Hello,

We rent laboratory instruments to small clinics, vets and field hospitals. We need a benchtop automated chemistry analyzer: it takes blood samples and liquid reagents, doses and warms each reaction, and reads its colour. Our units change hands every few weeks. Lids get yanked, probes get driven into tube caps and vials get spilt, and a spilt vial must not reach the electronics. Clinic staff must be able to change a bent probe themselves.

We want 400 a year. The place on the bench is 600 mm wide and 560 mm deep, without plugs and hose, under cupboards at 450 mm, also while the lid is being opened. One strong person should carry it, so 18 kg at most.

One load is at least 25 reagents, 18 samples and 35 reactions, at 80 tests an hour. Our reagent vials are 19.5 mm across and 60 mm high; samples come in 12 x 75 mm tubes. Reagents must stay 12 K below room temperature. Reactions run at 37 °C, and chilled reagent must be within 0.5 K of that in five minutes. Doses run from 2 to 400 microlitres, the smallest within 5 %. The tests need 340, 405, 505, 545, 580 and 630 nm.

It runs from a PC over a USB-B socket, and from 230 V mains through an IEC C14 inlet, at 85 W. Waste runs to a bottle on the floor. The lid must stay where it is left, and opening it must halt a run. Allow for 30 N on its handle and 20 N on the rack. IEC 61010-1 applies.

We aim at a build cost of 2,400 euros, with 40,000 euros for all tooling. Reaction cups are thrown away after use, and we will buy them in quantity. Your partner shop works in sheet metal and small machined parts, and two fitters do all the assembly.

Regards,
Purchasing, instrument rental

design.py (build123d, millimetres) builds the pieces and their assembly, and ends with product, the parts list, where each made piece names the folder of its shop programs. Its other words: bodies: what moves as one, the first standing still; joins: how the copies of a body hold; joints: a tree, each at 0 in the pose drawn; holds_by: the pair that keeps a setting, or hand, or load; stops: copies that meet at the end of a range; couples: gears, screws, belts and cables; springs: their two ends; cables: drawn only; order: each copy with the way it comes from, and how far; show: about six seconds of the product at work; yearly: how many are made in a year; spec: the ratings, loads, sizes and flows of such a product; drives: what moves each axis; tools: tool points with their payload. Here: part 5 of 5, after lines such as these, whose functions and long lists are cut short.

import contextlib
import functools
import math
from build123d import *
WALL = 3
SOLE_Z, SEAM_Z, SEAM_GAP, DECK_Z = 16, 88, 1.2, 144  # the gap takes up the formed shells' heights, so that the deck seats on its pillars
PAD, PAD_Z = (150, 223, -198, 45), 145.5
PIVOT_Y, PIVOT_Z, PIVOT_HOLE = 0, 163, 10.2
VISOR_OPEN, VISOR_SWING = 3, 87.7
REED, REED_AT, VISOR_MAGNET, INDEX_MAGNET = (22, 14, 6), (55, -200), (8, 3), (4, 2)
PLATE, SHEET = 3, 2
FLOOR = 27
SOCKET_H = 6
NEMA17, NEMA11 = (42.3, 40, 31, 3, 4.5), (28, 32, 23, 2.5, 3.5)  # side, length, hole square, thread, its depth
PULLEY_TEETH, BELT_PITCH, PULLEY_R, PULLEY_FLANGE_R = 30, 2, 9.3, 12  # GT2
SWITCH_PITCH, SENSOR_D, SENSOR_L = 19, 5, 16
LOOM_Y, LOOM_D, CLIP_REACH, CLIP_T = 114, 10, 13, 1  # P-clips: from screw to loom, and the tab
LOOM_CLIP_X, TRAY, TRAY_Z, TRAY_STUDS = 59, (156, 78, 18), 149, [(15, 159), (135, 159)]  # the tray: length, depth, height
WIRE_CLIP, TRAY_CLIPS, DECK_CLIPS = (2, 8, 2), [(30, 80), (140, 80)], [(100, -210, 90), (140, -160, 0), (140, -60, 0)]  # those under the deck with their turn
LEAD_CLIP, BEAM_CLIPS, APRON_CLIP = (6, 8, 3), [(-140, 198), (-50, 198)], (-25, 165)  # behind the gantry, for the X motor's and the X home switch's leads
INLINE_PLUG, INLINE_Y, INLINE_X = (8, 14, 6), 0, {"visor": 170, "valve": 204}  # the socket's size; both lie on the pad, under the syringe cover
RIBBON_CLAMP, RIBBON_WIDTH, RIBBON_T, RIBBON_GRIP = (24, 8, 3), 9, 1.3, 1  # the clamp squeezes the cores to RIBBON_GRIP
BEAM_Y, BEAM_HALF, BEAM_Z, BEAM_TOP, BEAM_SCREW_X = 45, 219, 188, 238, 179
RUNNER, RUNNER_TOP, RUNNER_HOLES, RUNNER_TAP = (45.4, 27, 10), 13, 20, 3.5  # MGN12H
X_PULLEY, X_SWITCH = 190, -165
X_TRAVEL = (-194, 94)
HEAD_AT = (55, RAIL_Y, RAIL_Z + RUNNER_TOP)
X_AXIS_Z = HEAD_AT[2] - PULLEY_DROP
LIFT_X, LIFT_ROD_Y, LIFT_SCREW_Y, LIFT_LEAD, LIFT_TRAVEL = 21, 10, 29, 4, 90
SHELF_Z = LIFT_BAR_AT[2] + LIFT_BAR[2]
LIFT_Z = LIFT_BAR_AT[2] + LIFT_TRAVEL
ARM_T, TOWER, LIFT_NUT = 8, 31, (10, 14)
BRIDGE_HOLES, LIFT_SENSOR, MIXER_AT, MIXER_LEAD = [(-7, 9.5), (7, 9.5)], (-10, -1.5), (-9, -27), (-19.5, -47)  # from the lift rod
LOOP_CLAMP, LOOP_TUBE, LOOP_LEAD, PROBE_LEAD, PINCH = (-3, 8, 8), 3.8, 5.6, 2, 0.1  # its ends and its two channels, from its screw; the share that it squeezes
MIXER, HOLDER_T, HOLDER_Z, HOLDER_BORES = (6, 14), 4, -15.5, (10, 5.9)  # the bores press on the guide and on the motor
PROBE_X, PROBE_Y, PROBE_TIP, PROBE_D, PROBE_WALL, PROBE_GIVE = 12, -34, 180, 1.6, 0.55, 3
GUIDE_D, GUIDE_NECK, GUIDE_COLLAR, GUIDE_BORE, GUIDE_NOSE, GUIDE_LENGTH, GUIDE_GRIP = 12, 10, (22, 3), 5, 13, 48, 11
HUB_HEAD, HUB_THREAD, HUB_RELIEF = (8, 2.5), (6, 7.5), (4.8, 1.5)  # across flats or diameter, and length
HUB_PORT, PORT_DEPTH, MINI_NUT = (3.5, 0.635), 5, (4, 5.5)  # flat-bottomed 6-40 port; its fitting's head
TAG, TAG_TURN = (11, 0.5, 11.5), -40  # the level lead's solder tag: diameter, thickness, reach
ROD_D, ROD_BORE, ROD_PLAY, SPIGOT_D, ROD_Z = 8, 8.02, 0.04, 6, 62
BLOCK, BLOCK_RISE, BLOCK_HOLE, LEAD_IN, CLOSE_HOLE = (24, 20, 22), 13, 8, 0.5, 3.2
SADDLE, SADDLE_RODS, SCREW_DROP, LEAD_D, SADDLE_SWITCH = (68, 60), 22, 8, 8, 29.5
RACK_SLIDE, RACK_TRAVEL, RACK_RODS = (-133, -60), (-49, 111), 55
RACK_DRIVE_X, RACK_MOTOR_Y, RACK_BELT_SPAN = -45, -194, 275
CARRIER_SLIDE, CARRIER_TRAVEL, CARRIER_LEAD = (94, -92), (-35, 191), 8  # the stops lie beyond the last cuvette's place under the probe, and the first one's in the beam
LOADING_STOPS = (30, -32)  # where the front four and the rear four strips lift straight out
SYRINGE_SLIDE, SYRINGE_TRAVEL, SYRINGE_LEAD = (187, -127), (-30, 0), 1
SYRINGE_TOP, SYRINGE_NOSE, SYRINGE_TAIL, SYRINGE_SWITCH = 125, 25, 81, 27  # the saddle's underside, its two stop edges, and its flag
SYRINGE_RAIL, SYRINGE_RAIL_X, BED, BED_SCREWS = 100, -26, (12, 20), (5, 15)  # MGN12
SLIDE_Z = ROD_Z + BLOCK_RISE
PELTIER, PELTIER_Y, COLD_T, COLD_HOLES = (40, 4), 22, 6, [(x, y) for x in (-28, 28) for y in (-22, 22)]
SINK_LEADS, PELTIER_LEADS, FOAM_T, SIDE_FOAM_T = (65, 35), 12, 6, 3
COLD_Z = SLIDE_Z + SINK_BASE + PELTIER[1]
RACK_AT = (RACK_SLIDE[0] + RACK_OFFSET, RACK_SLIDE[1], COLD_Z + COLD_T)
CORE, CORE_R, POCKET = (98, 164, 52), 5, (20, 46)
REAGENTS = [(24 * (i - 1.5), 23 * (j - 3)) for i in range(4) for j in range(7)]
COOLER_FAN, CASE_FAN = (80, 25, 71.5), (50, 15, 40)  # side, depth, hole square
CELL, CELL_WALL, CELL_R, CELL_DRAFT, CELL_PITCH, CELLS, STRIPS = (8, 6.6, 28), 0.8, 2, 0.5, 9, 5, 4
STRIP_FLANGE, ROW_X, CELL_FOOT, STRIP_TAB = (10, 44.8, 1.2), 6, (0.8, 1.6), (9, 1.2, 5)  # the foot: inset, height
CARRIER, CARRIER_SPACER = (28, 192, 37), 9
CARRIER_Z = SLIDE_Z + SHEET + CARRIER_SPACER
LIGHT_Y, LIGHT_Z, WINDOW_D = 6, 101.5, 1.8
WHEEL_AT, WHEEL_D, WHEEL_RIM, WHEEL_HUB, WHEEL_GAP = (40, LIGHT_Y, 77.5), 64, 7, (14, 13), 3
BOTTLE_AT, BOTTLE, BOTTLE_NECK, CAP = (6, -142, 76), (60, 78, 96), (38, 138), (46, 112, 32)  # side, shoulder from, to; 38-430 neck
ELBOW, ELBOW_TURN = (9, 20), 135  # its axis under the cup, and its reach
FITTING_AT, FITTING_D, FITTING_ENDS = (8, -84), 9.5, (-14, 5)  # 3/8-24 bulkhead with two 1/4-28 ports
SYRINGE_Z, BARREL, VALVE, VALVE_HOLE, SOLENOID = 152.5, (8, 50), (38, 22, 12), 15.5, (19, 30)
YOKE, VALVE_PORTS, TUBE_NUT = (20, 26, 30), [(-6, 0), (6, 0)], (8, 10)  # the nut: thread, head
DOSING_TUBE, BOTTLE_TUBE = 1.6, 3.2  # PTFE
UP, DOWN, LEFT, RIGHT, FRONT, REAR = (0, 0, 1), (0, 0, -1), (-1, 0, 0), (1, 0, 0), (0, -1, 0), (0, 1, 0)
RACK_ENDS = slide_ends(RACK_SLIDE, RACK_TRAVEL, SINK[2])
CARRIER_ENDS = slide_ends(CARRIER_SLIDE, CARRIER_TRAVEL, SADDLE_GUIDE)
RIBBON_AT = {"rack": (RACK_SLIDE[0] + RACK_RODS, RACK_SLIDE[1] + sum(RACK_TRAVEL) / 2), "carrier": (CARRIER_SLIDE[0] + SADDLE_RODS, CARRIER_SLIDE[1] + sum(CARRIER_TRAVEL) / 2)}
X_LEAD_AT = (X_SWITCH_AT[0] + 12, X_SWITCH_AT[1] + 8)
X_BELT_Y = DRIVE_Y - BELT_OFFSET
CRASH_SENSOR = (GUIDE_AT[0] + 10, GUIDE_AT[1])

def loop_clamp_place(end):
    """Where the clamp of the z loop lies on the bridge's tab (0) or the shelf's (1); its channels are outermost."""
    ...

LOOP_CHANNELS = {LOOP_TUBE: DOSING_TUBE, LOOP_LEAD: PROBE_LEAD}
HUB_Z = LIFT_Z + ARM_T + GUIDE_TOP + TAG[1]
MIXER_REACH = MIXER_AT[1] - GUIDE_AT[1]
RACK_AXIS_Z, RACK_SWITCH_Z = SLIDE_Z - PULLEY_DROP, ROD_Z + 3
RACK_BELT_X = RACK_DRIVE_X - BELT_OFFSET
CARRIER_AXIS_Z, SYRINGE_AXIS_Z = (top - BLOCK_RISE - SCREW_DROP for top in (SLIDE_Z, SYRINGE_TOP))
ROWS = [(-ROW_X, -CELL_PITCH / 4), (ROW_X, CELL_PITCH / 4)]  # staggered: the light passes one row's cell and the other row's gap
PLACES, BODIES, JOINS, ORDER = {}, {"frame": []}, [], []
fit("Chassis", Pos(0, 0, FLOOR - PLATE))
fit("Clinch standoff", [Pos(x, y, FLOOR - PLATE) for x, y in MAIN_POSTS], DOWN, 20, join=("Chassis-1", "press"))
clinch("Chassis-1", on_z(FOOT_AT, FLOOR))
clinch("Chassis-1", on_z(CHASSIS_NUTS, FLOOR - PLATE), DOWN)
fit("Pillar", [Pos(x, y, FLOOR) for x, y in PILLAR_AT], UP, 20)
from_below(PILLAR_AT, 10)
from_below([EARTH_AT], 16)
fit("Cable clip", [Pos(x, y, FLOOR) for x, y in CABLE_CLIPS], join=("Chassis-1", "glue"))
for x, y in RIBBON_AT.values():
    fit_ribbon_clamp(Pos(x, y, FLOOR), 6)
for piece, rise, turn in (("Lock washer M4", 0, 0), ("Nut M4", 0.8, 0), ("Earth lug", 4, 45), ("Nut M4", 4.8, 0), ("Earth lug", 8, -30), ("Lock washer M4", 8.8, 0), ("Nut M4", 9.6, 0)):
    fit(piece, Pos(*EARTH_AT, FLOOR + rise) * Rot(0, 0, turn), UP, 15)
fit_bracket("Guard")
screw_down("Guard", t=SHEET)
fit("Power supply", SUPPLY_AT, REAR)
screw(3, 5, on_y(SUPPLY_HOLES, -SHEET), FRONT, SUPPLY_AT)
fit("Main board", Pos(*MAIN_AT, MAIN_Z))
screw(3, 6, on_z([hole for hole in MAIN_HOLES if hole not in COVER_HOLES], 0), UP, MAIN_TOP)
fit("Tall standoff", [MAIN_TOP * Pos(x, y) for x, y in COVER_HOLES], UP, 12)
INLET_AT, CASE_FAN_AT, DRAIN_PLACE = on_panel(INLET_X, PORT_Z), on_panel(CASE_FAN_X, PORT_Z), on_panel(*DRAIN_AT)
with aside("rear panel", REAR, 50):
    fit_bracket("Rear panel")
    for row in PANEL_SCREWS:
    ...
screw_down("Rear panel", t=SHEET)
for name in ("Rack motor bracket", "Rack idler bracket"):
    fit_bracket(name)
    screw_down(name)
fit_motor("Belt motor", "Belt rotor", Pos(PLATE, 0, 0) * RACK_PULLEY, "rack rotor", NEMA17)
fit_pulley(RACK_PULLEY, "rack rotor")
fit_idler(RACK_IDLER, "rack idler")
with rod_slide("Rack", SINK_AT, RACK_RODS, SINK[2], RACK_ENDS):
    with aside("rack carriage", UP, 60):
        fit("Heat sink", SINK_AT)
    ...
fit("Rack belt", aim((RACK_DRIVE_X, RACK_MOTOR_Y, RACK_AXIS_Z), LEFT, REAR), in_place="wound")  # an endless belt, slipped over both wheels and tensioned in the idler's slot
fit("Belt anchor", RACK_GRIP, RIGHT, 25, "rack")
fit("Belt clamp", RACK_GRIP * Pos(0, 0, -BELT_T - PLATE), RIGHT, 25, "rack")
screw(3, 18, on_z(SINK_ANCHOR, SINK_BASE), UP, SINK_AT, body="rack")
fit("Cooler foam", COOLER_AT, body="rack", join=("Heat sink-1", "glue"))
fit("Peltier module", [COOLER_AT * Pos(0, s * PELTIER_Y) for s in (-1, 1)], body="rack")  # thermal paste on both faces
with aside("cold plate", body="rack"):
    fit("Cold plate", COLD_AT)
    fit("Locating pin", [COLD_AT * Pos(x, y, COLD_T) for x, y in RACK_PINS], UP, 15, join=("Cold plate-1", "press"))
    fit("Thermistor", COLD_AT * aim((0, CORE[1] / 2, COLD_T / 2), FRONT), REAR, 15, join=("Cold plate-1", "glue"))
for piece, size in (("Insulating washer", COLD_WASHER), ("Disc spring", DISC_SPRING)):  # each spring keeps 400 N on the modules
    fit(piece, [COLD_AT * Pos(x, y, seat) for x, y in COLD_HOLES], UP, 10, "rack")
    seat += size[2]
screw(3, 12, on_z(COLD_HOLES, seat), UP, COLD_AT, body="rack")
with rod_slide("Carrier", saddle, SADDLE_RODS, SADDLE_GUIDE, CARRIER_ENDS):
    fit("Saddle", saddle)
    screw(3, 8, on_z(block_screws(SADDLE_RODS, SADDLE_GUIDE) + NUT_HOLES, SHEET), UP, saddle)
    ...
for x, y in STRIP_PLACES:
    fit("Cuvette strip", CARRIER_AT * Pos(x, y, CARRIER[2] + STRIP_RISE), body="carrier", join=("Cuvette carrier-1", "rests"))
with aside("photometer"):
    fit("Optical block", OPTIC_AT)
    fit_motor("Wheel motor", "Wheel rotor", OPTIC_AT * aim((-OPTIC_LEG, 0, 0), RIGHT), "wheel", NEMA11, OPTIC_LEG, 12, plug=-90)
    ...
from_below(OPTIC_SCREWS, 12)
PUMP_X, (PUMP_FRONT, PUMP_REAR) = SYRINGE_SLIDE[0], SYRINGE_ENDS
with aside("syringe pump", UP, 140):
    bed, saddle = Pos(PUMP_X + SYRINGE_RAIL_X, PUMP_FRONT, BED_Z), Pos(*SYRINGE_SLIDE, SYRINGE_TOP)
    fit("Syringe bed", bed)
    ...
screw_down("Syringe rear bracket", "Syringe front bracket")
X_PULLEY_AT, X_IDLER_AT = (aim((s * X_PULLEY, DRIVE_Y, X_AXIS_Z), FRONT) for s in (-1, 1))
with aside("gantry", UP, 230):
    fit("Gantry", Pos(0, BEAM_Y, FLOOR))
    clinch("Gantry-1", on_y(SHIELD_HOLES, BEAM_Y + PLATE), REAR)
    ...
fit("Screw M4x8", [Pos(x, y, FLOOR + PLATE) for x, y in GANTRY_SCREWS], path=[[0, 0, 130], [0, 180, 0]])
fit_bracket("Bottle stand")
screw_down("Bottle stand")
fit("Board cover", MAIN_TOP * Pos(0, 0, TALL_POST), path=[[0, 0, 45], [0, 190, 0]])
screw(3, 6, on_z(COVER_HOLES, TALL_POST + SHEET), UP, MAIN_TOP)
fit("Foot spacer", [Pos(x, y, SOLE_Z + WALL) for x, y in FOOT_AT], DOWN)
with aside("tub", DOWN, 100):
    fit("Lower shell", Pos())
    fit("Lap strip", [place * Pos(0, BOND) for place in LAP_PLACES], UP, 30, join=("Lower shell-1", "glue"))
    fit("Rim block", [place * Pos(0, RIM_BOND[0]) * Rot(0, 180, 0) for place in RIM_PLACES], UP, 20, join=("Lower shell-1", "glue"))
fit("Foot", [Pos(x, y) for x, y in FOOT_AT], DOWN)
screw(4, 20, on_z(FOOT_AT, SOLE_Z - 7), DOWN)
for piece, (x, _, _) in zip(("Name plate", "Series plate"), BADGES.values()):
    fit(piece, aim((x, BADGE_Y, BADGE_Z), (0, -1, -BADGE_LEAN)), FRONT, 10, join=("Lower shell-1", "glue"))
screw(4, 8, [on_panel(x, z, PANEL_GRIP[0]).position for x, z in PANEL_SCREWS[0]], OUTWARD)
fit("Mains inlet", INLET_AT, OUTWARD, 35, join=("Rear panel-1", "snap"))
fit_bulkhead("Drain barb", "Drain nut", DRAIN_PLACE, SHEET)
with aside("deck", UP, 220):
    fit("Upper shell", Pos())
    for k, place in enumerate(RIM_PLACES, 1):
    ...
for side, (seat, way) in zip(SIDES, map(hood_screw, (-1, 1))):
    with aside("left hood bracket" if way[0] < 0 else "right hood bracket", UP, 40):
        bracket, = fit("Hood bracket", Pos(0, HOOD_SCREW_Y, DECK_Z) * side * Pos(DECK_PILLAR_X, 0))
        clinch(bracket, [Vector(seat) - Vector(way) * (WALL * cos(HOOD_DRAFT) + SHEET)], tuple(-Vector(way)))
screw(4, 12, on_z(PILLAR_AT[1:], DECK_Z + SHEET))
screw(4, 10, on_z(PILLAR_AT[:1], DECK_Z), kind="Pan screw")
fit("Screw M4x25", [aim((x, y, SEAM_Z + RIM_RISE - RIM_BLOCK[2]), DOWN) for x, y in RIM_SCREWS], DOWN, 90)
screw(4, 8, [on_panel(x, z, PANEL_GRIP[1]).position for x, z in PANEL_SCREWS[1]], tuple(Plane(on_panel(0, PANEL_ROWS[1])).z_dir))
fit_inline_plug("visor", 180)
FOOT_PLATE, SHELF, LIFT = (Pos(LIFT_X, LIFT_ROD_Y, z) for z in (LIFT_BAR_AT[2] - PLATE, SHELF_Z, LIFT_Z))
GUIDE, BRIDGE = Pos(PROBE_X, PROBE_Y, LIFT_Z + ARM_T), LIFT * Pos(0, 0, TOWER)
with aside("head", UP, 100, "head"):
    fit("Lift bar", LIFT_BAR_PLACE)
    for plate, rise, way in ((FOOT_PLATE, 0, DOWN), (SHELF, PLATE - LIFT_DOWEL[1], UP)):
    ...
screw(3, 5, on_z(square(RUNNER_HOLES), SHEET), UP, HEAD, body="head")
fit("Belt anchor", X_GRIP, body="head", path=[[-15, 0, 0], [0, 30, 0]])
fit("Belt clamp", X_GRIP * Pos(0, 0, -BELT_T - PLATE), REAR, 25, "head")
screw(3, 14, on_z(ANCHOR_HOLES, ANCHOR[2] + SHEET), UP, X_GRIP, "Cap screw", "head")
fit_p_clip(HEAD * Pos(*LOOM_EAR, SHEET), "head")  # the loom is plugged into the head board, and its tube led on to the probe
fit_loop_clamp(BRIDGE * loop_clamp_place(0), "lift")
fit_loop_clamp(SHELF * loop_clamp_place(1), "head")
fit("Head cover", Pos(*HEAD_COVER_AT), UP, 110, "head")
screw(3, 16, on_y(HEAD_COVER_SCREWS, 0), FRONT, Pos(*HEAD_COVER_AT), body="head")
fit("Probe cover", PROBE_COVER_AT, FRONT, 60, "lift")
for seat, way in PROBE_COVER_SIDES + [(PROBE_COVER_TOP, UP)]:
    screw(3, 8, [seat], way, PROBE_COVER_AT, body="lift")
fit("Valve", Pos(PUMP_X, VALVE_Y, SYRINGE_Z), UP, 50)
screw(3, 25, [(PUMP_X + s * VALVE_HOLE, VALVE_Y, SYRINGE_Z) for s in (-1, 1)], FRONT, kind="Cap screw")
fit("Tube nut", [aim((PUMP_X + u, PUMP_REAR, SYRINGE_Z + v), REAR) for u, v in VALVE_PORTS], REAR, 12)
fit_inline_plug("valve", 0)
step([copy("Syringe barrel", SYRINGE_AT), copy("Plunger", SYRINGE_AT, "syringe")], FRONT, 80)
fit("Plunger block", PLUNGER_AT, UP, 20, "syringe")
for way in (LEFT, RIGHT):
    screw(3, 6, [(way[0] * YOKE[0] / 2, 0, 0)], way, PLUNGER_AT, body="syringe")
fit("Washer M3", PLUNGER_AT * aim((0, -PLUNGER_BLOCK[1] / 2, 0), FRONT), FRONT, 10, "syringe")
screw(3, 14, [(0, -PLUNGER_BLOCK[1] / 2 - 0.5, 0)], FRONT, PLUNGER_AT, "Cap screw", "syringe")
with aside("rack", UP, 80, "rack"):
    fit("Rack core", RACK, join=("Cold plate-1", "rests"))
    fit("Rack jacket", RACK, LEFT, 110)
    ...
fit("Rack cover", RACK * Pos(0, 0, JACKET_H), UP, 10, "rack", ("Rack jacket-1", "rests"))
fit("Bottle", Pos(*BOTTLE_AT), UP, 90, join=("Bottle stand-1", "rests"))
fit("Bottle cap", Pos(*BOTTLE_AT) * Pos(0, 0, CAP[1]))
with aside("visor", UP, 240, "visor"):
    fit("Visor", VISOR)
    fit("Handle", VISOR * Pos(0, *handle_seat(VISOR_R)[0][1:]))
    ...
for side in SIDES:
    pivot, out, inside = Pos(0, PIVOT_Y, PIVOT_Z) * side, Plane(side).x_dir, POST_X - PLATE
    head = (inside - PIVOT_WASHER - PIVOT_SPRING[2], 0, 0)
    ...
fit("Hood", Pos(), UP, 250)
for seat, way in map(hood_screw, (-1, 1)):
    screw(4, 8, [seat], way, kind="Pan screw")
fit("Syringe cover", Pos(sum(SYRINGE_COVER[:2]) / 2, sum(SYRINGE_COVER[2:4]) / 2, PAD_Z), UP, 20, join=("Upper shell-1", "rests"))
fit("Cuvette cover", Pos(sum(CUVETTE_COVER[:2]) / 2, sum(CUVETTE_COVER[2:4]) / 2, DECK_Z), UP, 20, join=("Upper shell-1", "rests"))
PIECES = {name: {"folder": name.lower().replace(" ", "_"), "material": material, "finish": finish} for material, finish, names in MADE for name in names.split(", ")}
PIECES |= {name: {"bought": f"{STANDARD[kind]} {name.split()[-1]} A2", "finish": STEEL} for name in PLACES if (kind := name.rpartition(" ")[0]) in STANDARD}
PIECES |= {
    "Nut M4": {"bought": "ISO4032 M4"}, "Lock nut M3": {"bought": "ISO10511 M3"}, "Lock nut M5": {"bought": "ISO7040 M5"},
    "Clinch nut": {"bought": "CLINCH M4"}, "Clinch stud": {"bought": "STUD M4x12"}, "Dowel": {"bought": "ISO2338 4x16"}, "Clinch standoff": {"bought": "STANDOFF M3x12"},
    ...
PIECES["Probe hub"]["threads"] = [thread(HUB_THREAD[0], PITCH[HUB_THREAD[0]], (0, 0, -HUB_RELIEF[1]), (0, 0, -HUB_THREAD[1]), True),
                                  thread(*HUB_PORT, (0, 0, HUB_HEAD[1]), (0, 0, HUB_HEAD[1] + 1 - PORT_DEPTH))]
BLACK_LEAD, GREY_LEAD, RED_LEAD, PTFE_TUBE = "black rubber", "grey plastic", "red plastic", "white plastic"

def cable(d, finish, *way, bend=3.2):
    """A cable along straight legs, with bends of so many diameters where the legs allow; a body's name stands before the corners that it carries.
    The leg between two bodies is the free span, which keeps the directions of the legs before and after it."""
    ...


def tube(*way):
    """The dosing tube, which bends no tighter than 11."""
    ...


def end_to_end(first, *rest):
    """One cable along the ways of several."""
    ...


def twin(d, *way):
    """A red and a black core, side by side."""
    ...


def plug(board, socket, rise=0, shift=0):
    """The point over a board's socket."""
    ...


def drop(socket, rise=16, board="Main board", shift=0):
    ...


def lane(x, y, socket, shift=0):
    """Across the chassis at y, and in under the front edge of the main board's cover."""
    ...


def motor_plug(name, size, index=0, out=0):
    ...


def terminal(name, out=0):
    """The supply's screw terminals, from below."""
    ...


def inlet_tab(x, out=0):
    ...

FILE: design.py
def inline(name, side, out=0):
    """The front (-1) or rear (1) end of an inline plug with its socket."""
    reach = INLINE_PLUG[1] if (side > 0) == (name == "valve") else INLINE_PLUG[1] / 2
    return INLINE_X[name], INLINE_Y + side * (reach + out), PAD_Z + INLINE_PLUG[2] / 2


def u_turn(clamp, end):
    """Where the bend of a rolling loop begins. It moves half as far as the slide, and still lies 6 beyond the slide's clamp at this end of the travel."""
    return clamp + end / 2 + math.copysign(6, end)


def ribbon(body, k, socket, *way, pin=0):
    """Core k of a slide's flat ribbon: through the clamp under the right block, round the rolling U, and through the clamp on the chassis to the pin so far off the socket's middle."""
    (x, fixed), turn = RIBBON_AT[body], u_turn(*{"rack": (RACK_SLIDE[1], RACK_TRAVEL[0]), "carrier": (CARRIER_SLIDE[1], CARRIER_TRAVEL[0])}[body])
    x, low = x + 1.4 * k, FLOOR + RIBBON_T / 2
    return body, *way, (x, way[-1][1] - 10 * (body == "rack"), RIBBON_Z), (x, turn, RIBBON_Z), "frame", (x, turn, low), (x, fixed + 10, low), *lane(x, 45 + 2 * k, socket, pin)


def through_sink(k):
    x, y = RACK_SLIDE[0] + SINK_LEADS[0] + 1.4 * k, RACK_SLIDE[1] + SINK_LEADS[1]
    return (x, y, SLIDE_Z + 7), (x, y, RIBBON_Z)


def round_saddle(k):
    x, y = CARRIER_SLIDE[0] + 38, CARRIER_SLIDE[1] + 14 - 2 * k
    return (CARRIER_SLIDE[0] + 12, y, SLIDE_Z + 5), (x, y, SLIDE_Z + 5), (x, y, RIBBON_Z)


def behind_beam(start, shift, end):
    """From x = start through the three clips behind the gantry, so far above and right of their middles, then off the apron's lower edge and down to the height end. The rack runs under it."""
    x, y, z = APRON_CLIP[0] + shift, BEAM_Y + PLATE + LEAD_CLIP[2] / 2, BEAM_CLIPS[0][1] + shift
    return (start, y, z), (x, y, z), (x, y, APRON_CLIP[1] - 8), (x, y + 6, APRON_CLIP[1] - 22), (x, y + 6, end)


def lift_loop(channel, top):
    """From over the lift motor down through the shelf's clamp, round the hanging U, and up through the bridge's clamp to the height top."""
    near, far = ((plate * loop_clamp_place(end) * Pos(channel, 0, LOOP_CHANNELS[channel] * (1 - PINCH) / 2)).position for end, plate in enumerate((BRIDGE, SHELF)))
    turn = u_turn(near.Z - LOOP_CLAMP[2] / 2, -LIFT_TRAVEL)
    return (42, far.Y, 351), (far.X, far.Y, 351), (far.X, far.Y, turn), "lift", (near.X, near.Y, turn), (near.X, near.Y, top)


LANE_Z, RIBBON_Z, X_TURN = FLOOR + 2, SLIDE_Z - BLOCK[2] - RIBBON_T / 2, u_turn(LOOM_CLIP_X, X_TRAVEL[1])
LUGS = [[(place * Pos(x, 0, 2)).position for x in (14, 22)] for place in PLACES["Earth lug"]]
UNION_NUT, *VALVE_NUTS = [(place * Pos(0, 0, TUBE_NUT[1])).position for place in PLACES["Tube nut"]]
FRAME_CLIP, HEAD_CLIP = ((place * Pos(0, CLIP_REACH, LOOM_D / 2 + CLIP_T)).position for place in PLACES["P-clip"])
X_LEAD = (X_PULLEY_AT * Pos(*X_LEAD_AT)).position
FOAM_SLITS = [(RACK_AT[0] + PELTIER[0] / 2, RACK_AT[1] + y + PELTIER_LEADS, SLIDE_Z + 7) for y in (-PELTIER_Y, PELTIER_Y)]
SWITCH_ENDS = [(place * Pos(-12.25, 0, 1.5)).position for place in PLACES["Home switch"]]
INDEX_END, TAG_END = (PLACES["Hall sensor"][0] * Pos(0, 0, SENSOR_L)).position, (PLACES["Solder tag"][0] * Pos(TAG[2] - 1.5, 0, TAG[1])).position
HOSE_START = [(PLACES["Drain elbow"][0] * Pos(ELBOW[1] + out, 0, -ELBOW[0])).position for out in (0, 12)]
HOSE_END = [(DRAIN_PLACE * Pos(0, 0, -20 - out)).position for out in (25, 0)]
FITTING_TOP, UNDER_DECK, ON_TRAY = HUB_Z + HUB_HEAD[1] + MINI_NUT[1], DECK_Z - WALL - WIRE_CLIP[2] / 2, TRAY_Z + SHEET + WIRE_CLIP[2] / 2
TUBE_TOP = FITTING_TOP + 12.5
LOOM_ENDS = FRAME_CLIP - Vector(8, 0), plug("Head board", "loom") + Vector(0, 6, 4)
LOOM = cable(LOOM_D, "#8e8e96 plastic", "frame", LOOM_ENDS[0], (X_TURN, LOOM_Y, FRAME_CLIP.Z),
             "head", (X_TURN, LOOM_Y, HEAD_CLIP.Z), (16, LOOM_Y, HEAD_CLIP.Z), (16, LOOM_Y, 312), LOOM_ENDS[1] + Vector(0, 39), LOOM_ENDS[1])

# Rails. Mains, 100-250 V AC, 1.6 A at most: inlet, two-pole switch and T3.15A fuse, then by insulated receptacles to the supply's covered terminals;
# earth goes to its own stud, and on to the supply. The mains switch cuts all drives.
# +24 V, 6.5 A: the supply, through a 7 A fuse on the main board, with branch fuses for cooler (2 A), heater (1 A), lamp (1 A), and fans with valve (0.5 A).
# With everything on it carries 5.1 A: 2.3 A for the six motors at full current, and 2.8 A for the rest. A standing motor's current is halved, so a run takes about 3 A, and the control program allows no more.
# +12 V, 2 A: a regulator for the lamp alone. +5 V, 1 A: the main board's converter.
# Main board to each load, by the socket of that name:
#   x motor, rack motor, carrier motor (1.2 A), syringe motor (1 A) and wheel motor (0.67 A): one microstepping driver each, four cores
#   x home, rack home, carrier home, syringe home, wheel index: 5 V inputs, three cores; cold and warm sensor: analogue inputs, two cores
#   visor: the reed switch, two cores, by an inline plug; a run halts when the visor opens. detector: a counter input and the line that sets its gain, four cores
#   cooler (two modules in series, 1.25 A), heater (0.63 A, through its cut-out), lamp (0.83 A), valve (0.13 A, by an inline plug): low-side switches, two cores
#   cooler fan, case fan: 24 V, always on
#   head: ten cores in the wrapped loom, for the lift motor (sixth driver, 0.67 A), z home, and five that go on to the level board in a high-flex lead:
#   +5 V, ground, level (a counter input), crash sensor (an analogue input) and the mixer's switched return. The level board reaches the probe by the tag under its hub
# Its sockets are keyed by series: JST ZH for the detector, the thermistors and the reed switch, EH for the 12 V lamp, PH for the rest. The USB socket has a TVS array.
# Liquid: bottle (vented round its tube), deck union, valve, syringe; valve, two clips in the tray, inside the loom's wrap through both P-clips, z loop, probe;
# wash cup, and by a hose that falls all the way, drain barb.
# Slack: every lead and tube that crosses a slide lies in a U between two clamps. Its two straight runs roll into each other, so its length stays the same over the whole travel:
#   x: 305 between the P-clips, radius 47; z: 173 between the loop clamps, radius 19.6 for the lead and 17.8 for the tube; rack: 131 and carrier: 164 between the ribbon clamps, radius 12
# Tubes and hose end at the mouths of their fittings, though they go on into or over them
CABLES = [
    cable(2.4, "brown plastic", "frame", inlet_tab(-4), inlet_tab(-4, 14), terminal("L", 14), terminal("L")),
    cable(2.4, "blue plastic", "frame", inlet_tab(-12), inlet_tab(-12, 14), terminal("N", 14), terminal("N")),
    cable(2.4, "green plastic", "frame", inlet_tab(-20), inlet_tab(-20, 12), *LUGS[0][::-1]),
    cable(2.4, "green plastic", "frame", *LUGS[1], (-184, 190, 40), (-192, 200, 50), terminal("PE", 28), terminal("PE")),
    *[cable(2.4, finish, "frame", terminal(pole), terminal(pole, 26), (-66, *terminal(pole, 26)[1:]), *[plug("Main board", "24 V", rise, shift) - Vector(left, ahead) for left, ahead, rise in ((22, 20, 16), (0, 22, 0), (0, 5, 0))])
      for pole, finish, shift in (("+", RED_LEAD, 2.5), ("-", BLACK_LEAD, -2.5))],
    *twin(1.2, "frame", *[(CASE_FAN_AT * Pos(CASE_FAN[0] / 2 + out, 0, -10)).position for out in (0, 10)], *drop("case fan")),
    cable(3, BLACK_LEAD, "frame", motor_plug("Belt motor", NEMA17, 1), motor_plug("Belt motor", NEMA17, 1, 20), *behind_beam(-160, -1, drop("x motor")[0].Z), *drop("x motor")),
    cable(2, GREY_LEAD, "frame", (X_SWITCH + 3.15, 86, HEAD_AT[2] + 6), (X_LEAD.X, 86, X_LEAD.Z), (X_LEAD.X, 105, X_LEAD.Z), (X_LEAD.X, 105, 200), *behind_beam(X_LEAD.X, 1.5, 62), (-15, 68, 62), *drop("x home")),
    cable(3, BLACK_LEAD, "frame", motor_plug("Belt motor", NEMA17), motor_plug("Belt motor", NEMA17, 0, 20), (-28, -149, LANE_Z + 6), (-28, -120, LANE_Z), (-23.5, 48, LANE_Z), (-23.5, 48, 56), *drop("rack motor", 12.4)),
    cable(2, GREY_LEAD, "frame", SWITCH_ENDS[0] + Vector(12.25, 0, -3.15), (RACK_SLIDE[0], RACK_ENDS[0] + 1.5, 45), (RACK_SLIDE[0], -163, LANE_Z), (-33, -163, LANE_Z), *lane(-33, 33, "rack home")),
    cable(2, GREY_LEAD, "frame", *[(REED_AT[0], REED_AT[1] - REED[0] / 2 - out, DECK_Z - WALL - REED[2] / 2) for out in (0, 8)], (76, -219, 138), (84, DECK_CLIPS[0][1], UNDER_DECK),
          (DECK_CLIPS[1][0], DECK_CLIPS[0][1], UNDER_DECK), (DECK_CLIPS[1][0], -35, UNDER_DECK), (152, -35, 134), (INLINE_X["visor"], -35, 134), inline("visor", -1, 16), inline("visor", -1)),
    cable(2, GREY_LEAD, "frame", inline("visor", 1), inline("visor", 1, 32), *lane(INLINE_X["visor"], 39, "visor")),
    *[cable(RIBBON_T, finish, *ribbon("rack", k, "cooler fan", (RACK_SLIDE[0] + COOLER_FAN[0] / 2, -38 + 2 * k, RIBBON_Z), (-88, -38 + 2 * k, RIBBON_Z), pin=pin))
      for k, pin, finish in ((-2.5, -1, RED_LEAD), (-1.5, 1, BLACK_LEAD))],
    cable(RIBBON_T, RED_LEAD, *ribbon("rack", -0.5, "cooler", FOAM_SLITS[1], *through_sink(-1), pin=-1)),
    cable(RIBBON_T, BLACK_LEAD, *ribbon("rack", 0.5, "cooler", Vector(FOAM_SLITS[0]) - Vector(0, 2), (-77, FOAM_SLITS[0][1] - 2, SLIDE_Z + 7), (-77, -45, SLIDE_Z + 7), *through_sink(0), pin=1)),
    cable(RIBBON_T, RED_LEAD, "rack", FOAM_SLITS[0], (-80, *FOAM_SLITS[0][1:]), (-80, FOAM_SLITS[1][1] - 2, FOAM_SLITS[1][2]), Vector(FOAM_SLITS[1]) - Vector(0, 2)),
    cable(RIBBON_T, GREY_LEAD, *ribbon("rack", 2, "cold sensor", (RACK_AT[0], RACK_AT[1] + CORE[1] / 2, COLD_Z + 3), (RACK_AT[0], 28, COLD_Z + 3), (-67, 28, COLD_Z + 3), *through_sink(1))),
    cable(3, BLACK_LEAD, "frame", motor_plug("Carrier motor", NEMA17), motor_plug("Carrier motor", NEMA17, 0, 10), *drop("carrier motor")),
    cable(2, GREY_LEAD, "frame", SWITCH_ENDS[1], SWITCH_ENDS[1] - Vector(0, 0, 26), (139, -150, LANE_Z + 4), (139, -120, LANE_Z), *lane(139, 50, "carrier home")),
    cable(RIBBON_T, RED_LEAD, *ribbon("carrier", -1, "heater", (CARRIER_SLIDE[0] + 8, CARRIER_SLIDE[1] + 8, CARRIER_Z - 0.5), *round_saddle(-1), pin=-1)),
    cable(RIBBON_T, RED_LEAD, "carrier", (CARRIER_SLIDE[0], -13.5, CARRIER_Z - 2), (CARRIER_SLIDE[0], -20, CARRIER_Z - 2), (CARRIER_SLIDE[0], -26, CARRIER_Z - 1.2)),
    cable(RIBBON_T, BLACK_LEAD, *ribbon("carrier", 0, "heater", (CARRIER_SLIDE[0] + 2, -13.5, CARRIER_Z - 2), (CARRIER_SLIDE[0] + 2, -20, CARRIER_Z - 2), (CARRIER_SLIDE[0] + 9, -40, SLIDE_Z + 5), *round_saddle(0), pin=1)),
    cable(RIBBON_T, GREY_LEAD, *ribbon("carrier", 1.5, "warm sensor", (CARRIER_SLIDE[0], 4, CARRIER_Z + 5), (CARRIER_SLIDE[0], 12, CARRIER_Z + 5), (CARRIER_SLIDE[0] + 3, 12, SLIDE_Z + 5), (CARRIER_SLIDE[0] + 12, 0, SLIDE_Z + 5), *round_saddle(1.5))),
    *twin(1.4, "frame", (0, LIGHT_Y, LIGHT_Z), (-8, LIGHT_Y, LIGHT_Z), (-8, 36, LIGHT_Z), (8, 50, 58), *drop("lamp", 14)),
    cable(3, BLACK_LEAD, "frame", motor_plug("Wheel motor", NEMA11), motor_plug("Wheel motor", NEMA11, 0, 18), (30.5, 48, 57), *drop("wheel motor", 13.4)),
    cable(2, GREY_LEAD, "frame", INDEX_END, INDEX_END + Vector(0, 0, 7), (INDEX_END.X, 32, INDEX_END.Z + 7), (41.5, 52, 110), (41.5, 52, 60), *drop("wheel index")),
    cable(2.4, GREY_LEAD, "frame", plug("Detector board", "main"), plug("Detector board", "main", 12), (144.6, 14, LANE_Z), *lane(144.6, 41, "detector")),
    cable(3, BLACK_LEAD, "frame", motor_plug("Syringe motor", NEMA17), motor_plug("Syringe motor", NEMA17, 0, 13), (149, -8, LANE_Z), *lane(149, 53, "syringe motor")),
    cable(2, GREY_LEAD, "frame", SWITCH_ENDS[2], SWITCH_ENDS[2] - Vector(0, 0, 20), (SWITCH_ENDS[2].X, -52, LANE_Z), (142, -52, LANE_Z), *lane(142, 56, "syringe home")),
    *twin(1.2, "frame", (PUMP_X + SOLENOID[0] / 2, -57, 134), (208.4, -57, 134), (208.4, -52, 149), (208.4, -30, 149), inline("valve", -1, 10), inline("valve", -1)),
    *twin(1.2, "frame", inline("valve", 1), inline("valve", 1, 22), (INLINE_X["valve"], 36, 70), *lane(180, 59, "valve")),
    LOOM,
    cable(5, BLACK_LEAD, "frame", LOOM_ENDS[0], FRAME_CLIP - Vector(26, 0), (-17, LOOM_Y, 124), (20, 50, 124), (20, 50, 62), *drop("head", 18.4)),
    cable(2, BLACK_LEAD, "head", motor_plug("Lift motor", NEMA11), (plug("Head board", "lift motor").X, LIFT_SCREW_Y, motor_plug("Lift motor", NEMA11).Z), plug("Head board", "lift motor")),
    cable(1.6, GREY_LEAD, "head", *[(LIFT_X + LIFT_SENSOR[0], LIFT_ROD_Y + LIFT_SENSOR[1], z) for z in (SHELF_Z - 2 + SENSOR_L, 336)], (50, 9, 336), *drop("z home", 10.4, "Head board")),
    cable(PROBE_LEAD, GREY_LEAD, "head", *drop("probe", 25.4, "Head board")[::-1], *lift_loop(LOOP_LEAD, 325), *drop("head", 8.4, "Level board", 3)),
    cable(1.6, GREY_LEAD, "lift", (LIFT_X + CRASH_SENSOR[0], PROBE_Y, LIFT_Z + TOWER + PLATE), (LIFT_X + CRASH_SENSOR[0], PROBE_Y, 323), *drop("crash", 6.4, "Level board")),
    *twin(0.8, "probe", *[(PROBE_X, PROBE_Y + MIXER_REACH, LIFT_Z + ARM_T + HOLDER_Z + MIXER[1] + up) for up in (0, 5)], "lift", (8, -18, 291), (1.5, -22, 294), (1.5, -37, 294), (1.5, -37, 321), *drop("mixer", 4.4, "Level board")),
    cable(0.8, BLACK_LEAD, "probe", TAG_END, TAG_END + Vector(0, 0, 3), "lift", (18, -35, 317), plug("Level board", "probe", 0.4), plug("Level board", "probe", -SOCKET_H)),
    cable(BOTTLE_TUBE, PTFE_TUBE, "frame", (*BOTTLE_AT[:2], BOTTLE_AT[2] + 6), (*BOTTLE_AT[:2], 228), (7, -125, 231), (7, -105, 222), (8, -90, 204), (*FITTING_AT, 182), (*FITTING_AT, DECK_Z + FITTING_ENDS[1] + TUBE_NUT[1])),
    tube("frame", UNION_NUT, (*FITTING_AT, 95), (-12, -55, 32), (-12, 36, 32), (VALVE_NUTS[0].X, 36, 32), (VALVE_NUTS[0].X, 36, SYRINGE_Z), VALVE_NUTS[0]),
    end_to_end(tube("frame", VALVE_NUTS[1], (VALVE_NUTS[1].X, TRAY_CLIPS[1][1], ON_TRAY), (-11, TRAY_CLIPS[0][1], ON_TRAY), LOOM_ENDS[0] - Vector(12, 0), LOOM_ENDS[0]), LOOM,
               tube("head", LOOM_ENDS[1], LOOM_ENDS[1] - Vector(0, 16), *lift_loop(LOOP_TUBE, TUBE_TOP), (-0.5, -20, TUBE_TOP), (4, -25, TUBE_TOP),
                    "probe", (PROBE_X, PROBE_Y, FITTING_TOP + 0.5), (PROBE_X, PROBE_Y, FITTING_TOP))),
    cable(8, "#e8e4dc rubber", "frame", *HOSE_START, (-17, 45, 114), (60, 160, 80), *HOSE_END),
]

PULLEY_RATIO = 360 / (PULLEY_TEETH * BELT_PITCH)  # degrees a mm


def slide_joint(name, on, moves, at, axis, travel):
    return {"name": name, "type": "slide", "on": on, "moves": moves, "at": list(at), "axis": list(axis), "range": list(travel)}


def spindle(name, on, at, axis):
    return {"name": name, "type": "hinge", "on": on, "moves": name, "at": list(at), "axis": list(axis)}


def stops(joint, travel, low, high):
    return [{"joint": joint, "at": at, "between": list(pair)} for at, pair in zip(travel, (low, high))]


def drive(joint, motor, rotor, rated, peak, speed):
    return {"joint": joint, "by": [motor, rotor], "rated": rated, "peak": peak, "speed": speed, "brake": False}


product = {
    "name": "ChemWell-T benchtop chemistry analyzer",
    "yearly": 400,
    "pieces": PIECES,
    "bodies": BODIES,
    "joins": JOINS,
    "joints": [
        slide_joint("x", "frame", "head", HEAD_AT, RIGHT, X_TRAVEL),
        slide_joint("z", "head", "lift", (LIFT_X, LIFT_ROD_Y, LIFT_Z + TOWER / 2), UP, (-LIFT_TRAVEL, 0)),
        slide_joint("probe give", "lift", "probe", (PROBE_X, PROBE_Y, LIFT_Z + ARM_T), UP, (0, PROBE_GIVE)),
        slide_joint("rack", "frame", "rack", (RACK_SLIDE[0] - RACK_RODS, RACK_SLIDE[1], ROD_Z), REAR, RACK_TRAVEL),
        slide_joint("carrier", "frame", "carrier", (CARRIER_SLIDE[0] - SADDLE_RODS, CARRIER_SLIDE[1], ROD_Z), REAR, CARRIER_TRAVEL),
        slide_joint("syringe", "frame", "syringe", (PUMP_X + SYRINGE_RAIL_X, SYRINGE_SLIDE[1], SYRINGE_TOP - RUNNER_TOP / 2), REAR, SYRINGE_TRAVEL),
        spindle("wheel", "frame", WHEEL_AT, RIGHT),
        {"name": "visor", "type": "hinge", "on": "frame", "moves": "visor", "at": [0, PIVOT_Y, PIVOT_Z], "axis": list(RIGHT), "range": [0, VISOR_SWING], "holds_by": ["Friction washer-1", "Visor post-1"]},
        spindle("x rotor", "frame", (-X_PULLEY, X_BELT_Y, X_AXIS_Z), REAR),
        spindle("x idler", "frame", (X_PULLEY, X_BELT_Y, X_AXIS_Z), REAR),
        spindle("rack rotor", "frame", (RACK_BELT_X, RACK_MOTOR_Y, RACK_AXIS_Z), LEFT),
        spindle("rack idler", "frame", (RACK_BELT_X, RACK_MOTOR_Y + RACK_BELT_SPAN, RACK_AXIS_Z), LEFT),
        spindle("lift screw", "head", (LIFT_X, LIFT_SCREW_Y, SHELF_Z), UP),
        spindle("carrier screw", "frame", (CARRIER_SLIDE[0], CARRIER_ENDS[1], CARRIER_AXIS_Z), REAR),
        spindle("syringe screw", "frame", (PUMP_X, PUMP_REAR, SYRINGE_AXIS_Z), REAR),
    ],
    "stops": [
        *stops("x", X_TRAVEL, ("Rail block-1", "Buffer-1"), ("Rail block-1", "Buffer-2")),
        *stops("z", (-LIFT_TRAVEL, 0), ("Lift carriage-1", "Lift foot-1"), ("Probe bridge-1", "Bumper-5")),
        *stops("probe give", (0, PROBE_GIVE), ("Probe guide-1", "Lift carriage-1"), ("Probe guide-1", "Probe bridge-1")),
        *stops("rack", RACK_TRAVEL, ("Slide block-1", "Bumper-2"), ("Slide block-2", "Bumper-1")),
        *stops("carrier", CARRIER_TRAVEL, ("Slide block-3", "Bumper-4"), ("Slide block-4", "Bumper-3")),
        *stops("syringe", SYRINGE_TRAVEL, ("Syringe saddle-1", "Syringe front bracket-1"), ("Syringe saddle-1", "Syringe rear bracket-1")),
        *stops("visor", (0, VISOR_SWING), ("Handle-1", "Hood-1"), ("Visor-1", "Upper shell-1")),
    ],

    "couples": [
        {"follows": "x rotor", "drive": "x", "ratio": PULLEY_RATIO, "between": ["Pulley-2", "Belt clamp-2"], "belt": "X belt-1"},
        {"follows": "x idler", "drive": "x rotor", "between": ["Idler-2", "Pulley-2"], "belt": "X belt-1"},
        {"follows": "rack rotor", "drive": "rack", "ratio": PULLEY_RATIO, "between": ["Pulley-1", "Belt clamp-1"], "belt": "Rack belt-1"},
        {"follows": "rack idler", "drive": "rack rotor", "between": ["Idler-1", "Pulley-1"], "belt": "Rack belt-1"},
        {"follows": "lift screw", "drive": "z", "ratio": -360 / LIFT_LEAD, "between": ["Lift screw-1", "Lift nut-1"]},
        {"follows": "carrier screw", "drive": "carrier", "ratio": -360 / CARRIER_LEAD, "between": ["Carrier screw-1", "Carrier nut-1"]},
        {"follows": "syringe screw", "drive": "syringe", "ratio": -360 / SYRINGE_LEAD, "between": ["Syringe screw-1", "Syringe nut-1"]},
    ],
    "springs": [{"copy": "Probe spring-1", "from": ["probe", [PROBE_X, PROBE_Y, LIFT_Z + ARM_T + GUIDE_COLLAR[1] + SHEET]], "to": ["lift", [PROBE_X, PROBE_Y, LIFT_Z + TOWER]]}],
    # Rated at six tenths of the holding torque; the screws pass on 40% (lead 4), 45% (lead 8) and 15% (lead 1)
    "drives": [
        drive("x", "Belt motor-2", "Belt rotor-2", 25, 41, 300),
        drive("z", "Lift motor-1", "Lift screw-1", 30, 50, 100),
        drive("rack", "Belt motor-1", "Belt rotor-1", 25, 41, 120),
        drive("carrier", "Carrier motor-1", "Carrier screw-1", 80, 140, 80),
        drive("syringe", "Syringe motor-1", "Syringe screw-1", 170, 280, 10),
        drive("wheel", "Wheel motor-1", "Wheel rotor-1", 0.045, 0.08, 1080),
    ],
    "tools": [
        {"on": "Probe-1", "at": [PROBE_X, PROBE_Y, PROBE_TIP], "payload_kg": 0.001},
        {"on": "Rack core-1", "at": [*RACK_AT[:2], RACK_AT[2] + CORE[2]], "payload_kg": 0.5},
        {"on": "Cuvette carrier-1", "at": [*CARRIER_SLIDE, CARRIER_Z + CARRIER[2]], "payload_kg": 0.03},
    ],
    "cables": CABLES,
    "order": ORDER,
    "show": [
        {"move": {"x": RACK_AT[0] + REAGENTS[7][0] - PROBE_X, "rack": PROBE_Y - RACK_AT[1] - REAGENTS[7][1]}, "seconds": 1},
        {"move": {"z": -75}, "seconds": 0.6},
        {"move": {"syringe": -24.5}, "seconds": 0.6},
        {"move": {"syringe": -24}, "seconds": 0.1},
        {"move": {"z": 0}, "seconds": 0.5},
        {"move": {"x": CARRIER_SLIDE[0] + ROW_X - PROBE_X, "rack": -40, "carrier": PROBE_Y - CARRIER_SLIDE[1] - ROWS[1][1] - 9.5 * CELL_PITCH}, "seconds": 1},
        {"move": {"z": -72}, "seconds": 0.6},
        {"move": {"syringe": 0}, "seconds": 0.5},
        {"move": {"z": 0}, "seconds": 0.5},
        {"move": {"x": 0, "rack": 0, "carrier": 150, "wheel": 270}, "seconds": 1},
        {"move": {"z": -30, "visor": 80}, "seconds": 0.8},
        {"move": {"z": 0, "visor": 0, "carrier": LOADING_STOPS[0]}, "seconds": 0.8},
        {"move": {"carrier": LOADING_STOPS[1]}, "seconds": 0.5},
    ],
    "spec": {"size": [530, 500, 400], "grams": 15000, "volts": 230, "watts": 85, "hot": {"Heater-1": 50},
             "flows": [{"of": "water", "bar": 2, "in": [PROBE_X, PROBE_Y, FITTING_TOP - 1], "out": [PROBE_X, PROBE_Y, PROBE_TIP + 1], "bore": PROBE_D - 2 * PROBE_WALL}],
             "loads": [{"on": "Rack top plate-1", "newtons": 20}, {"on": "Handle-1", "newtons": 30}]},
}
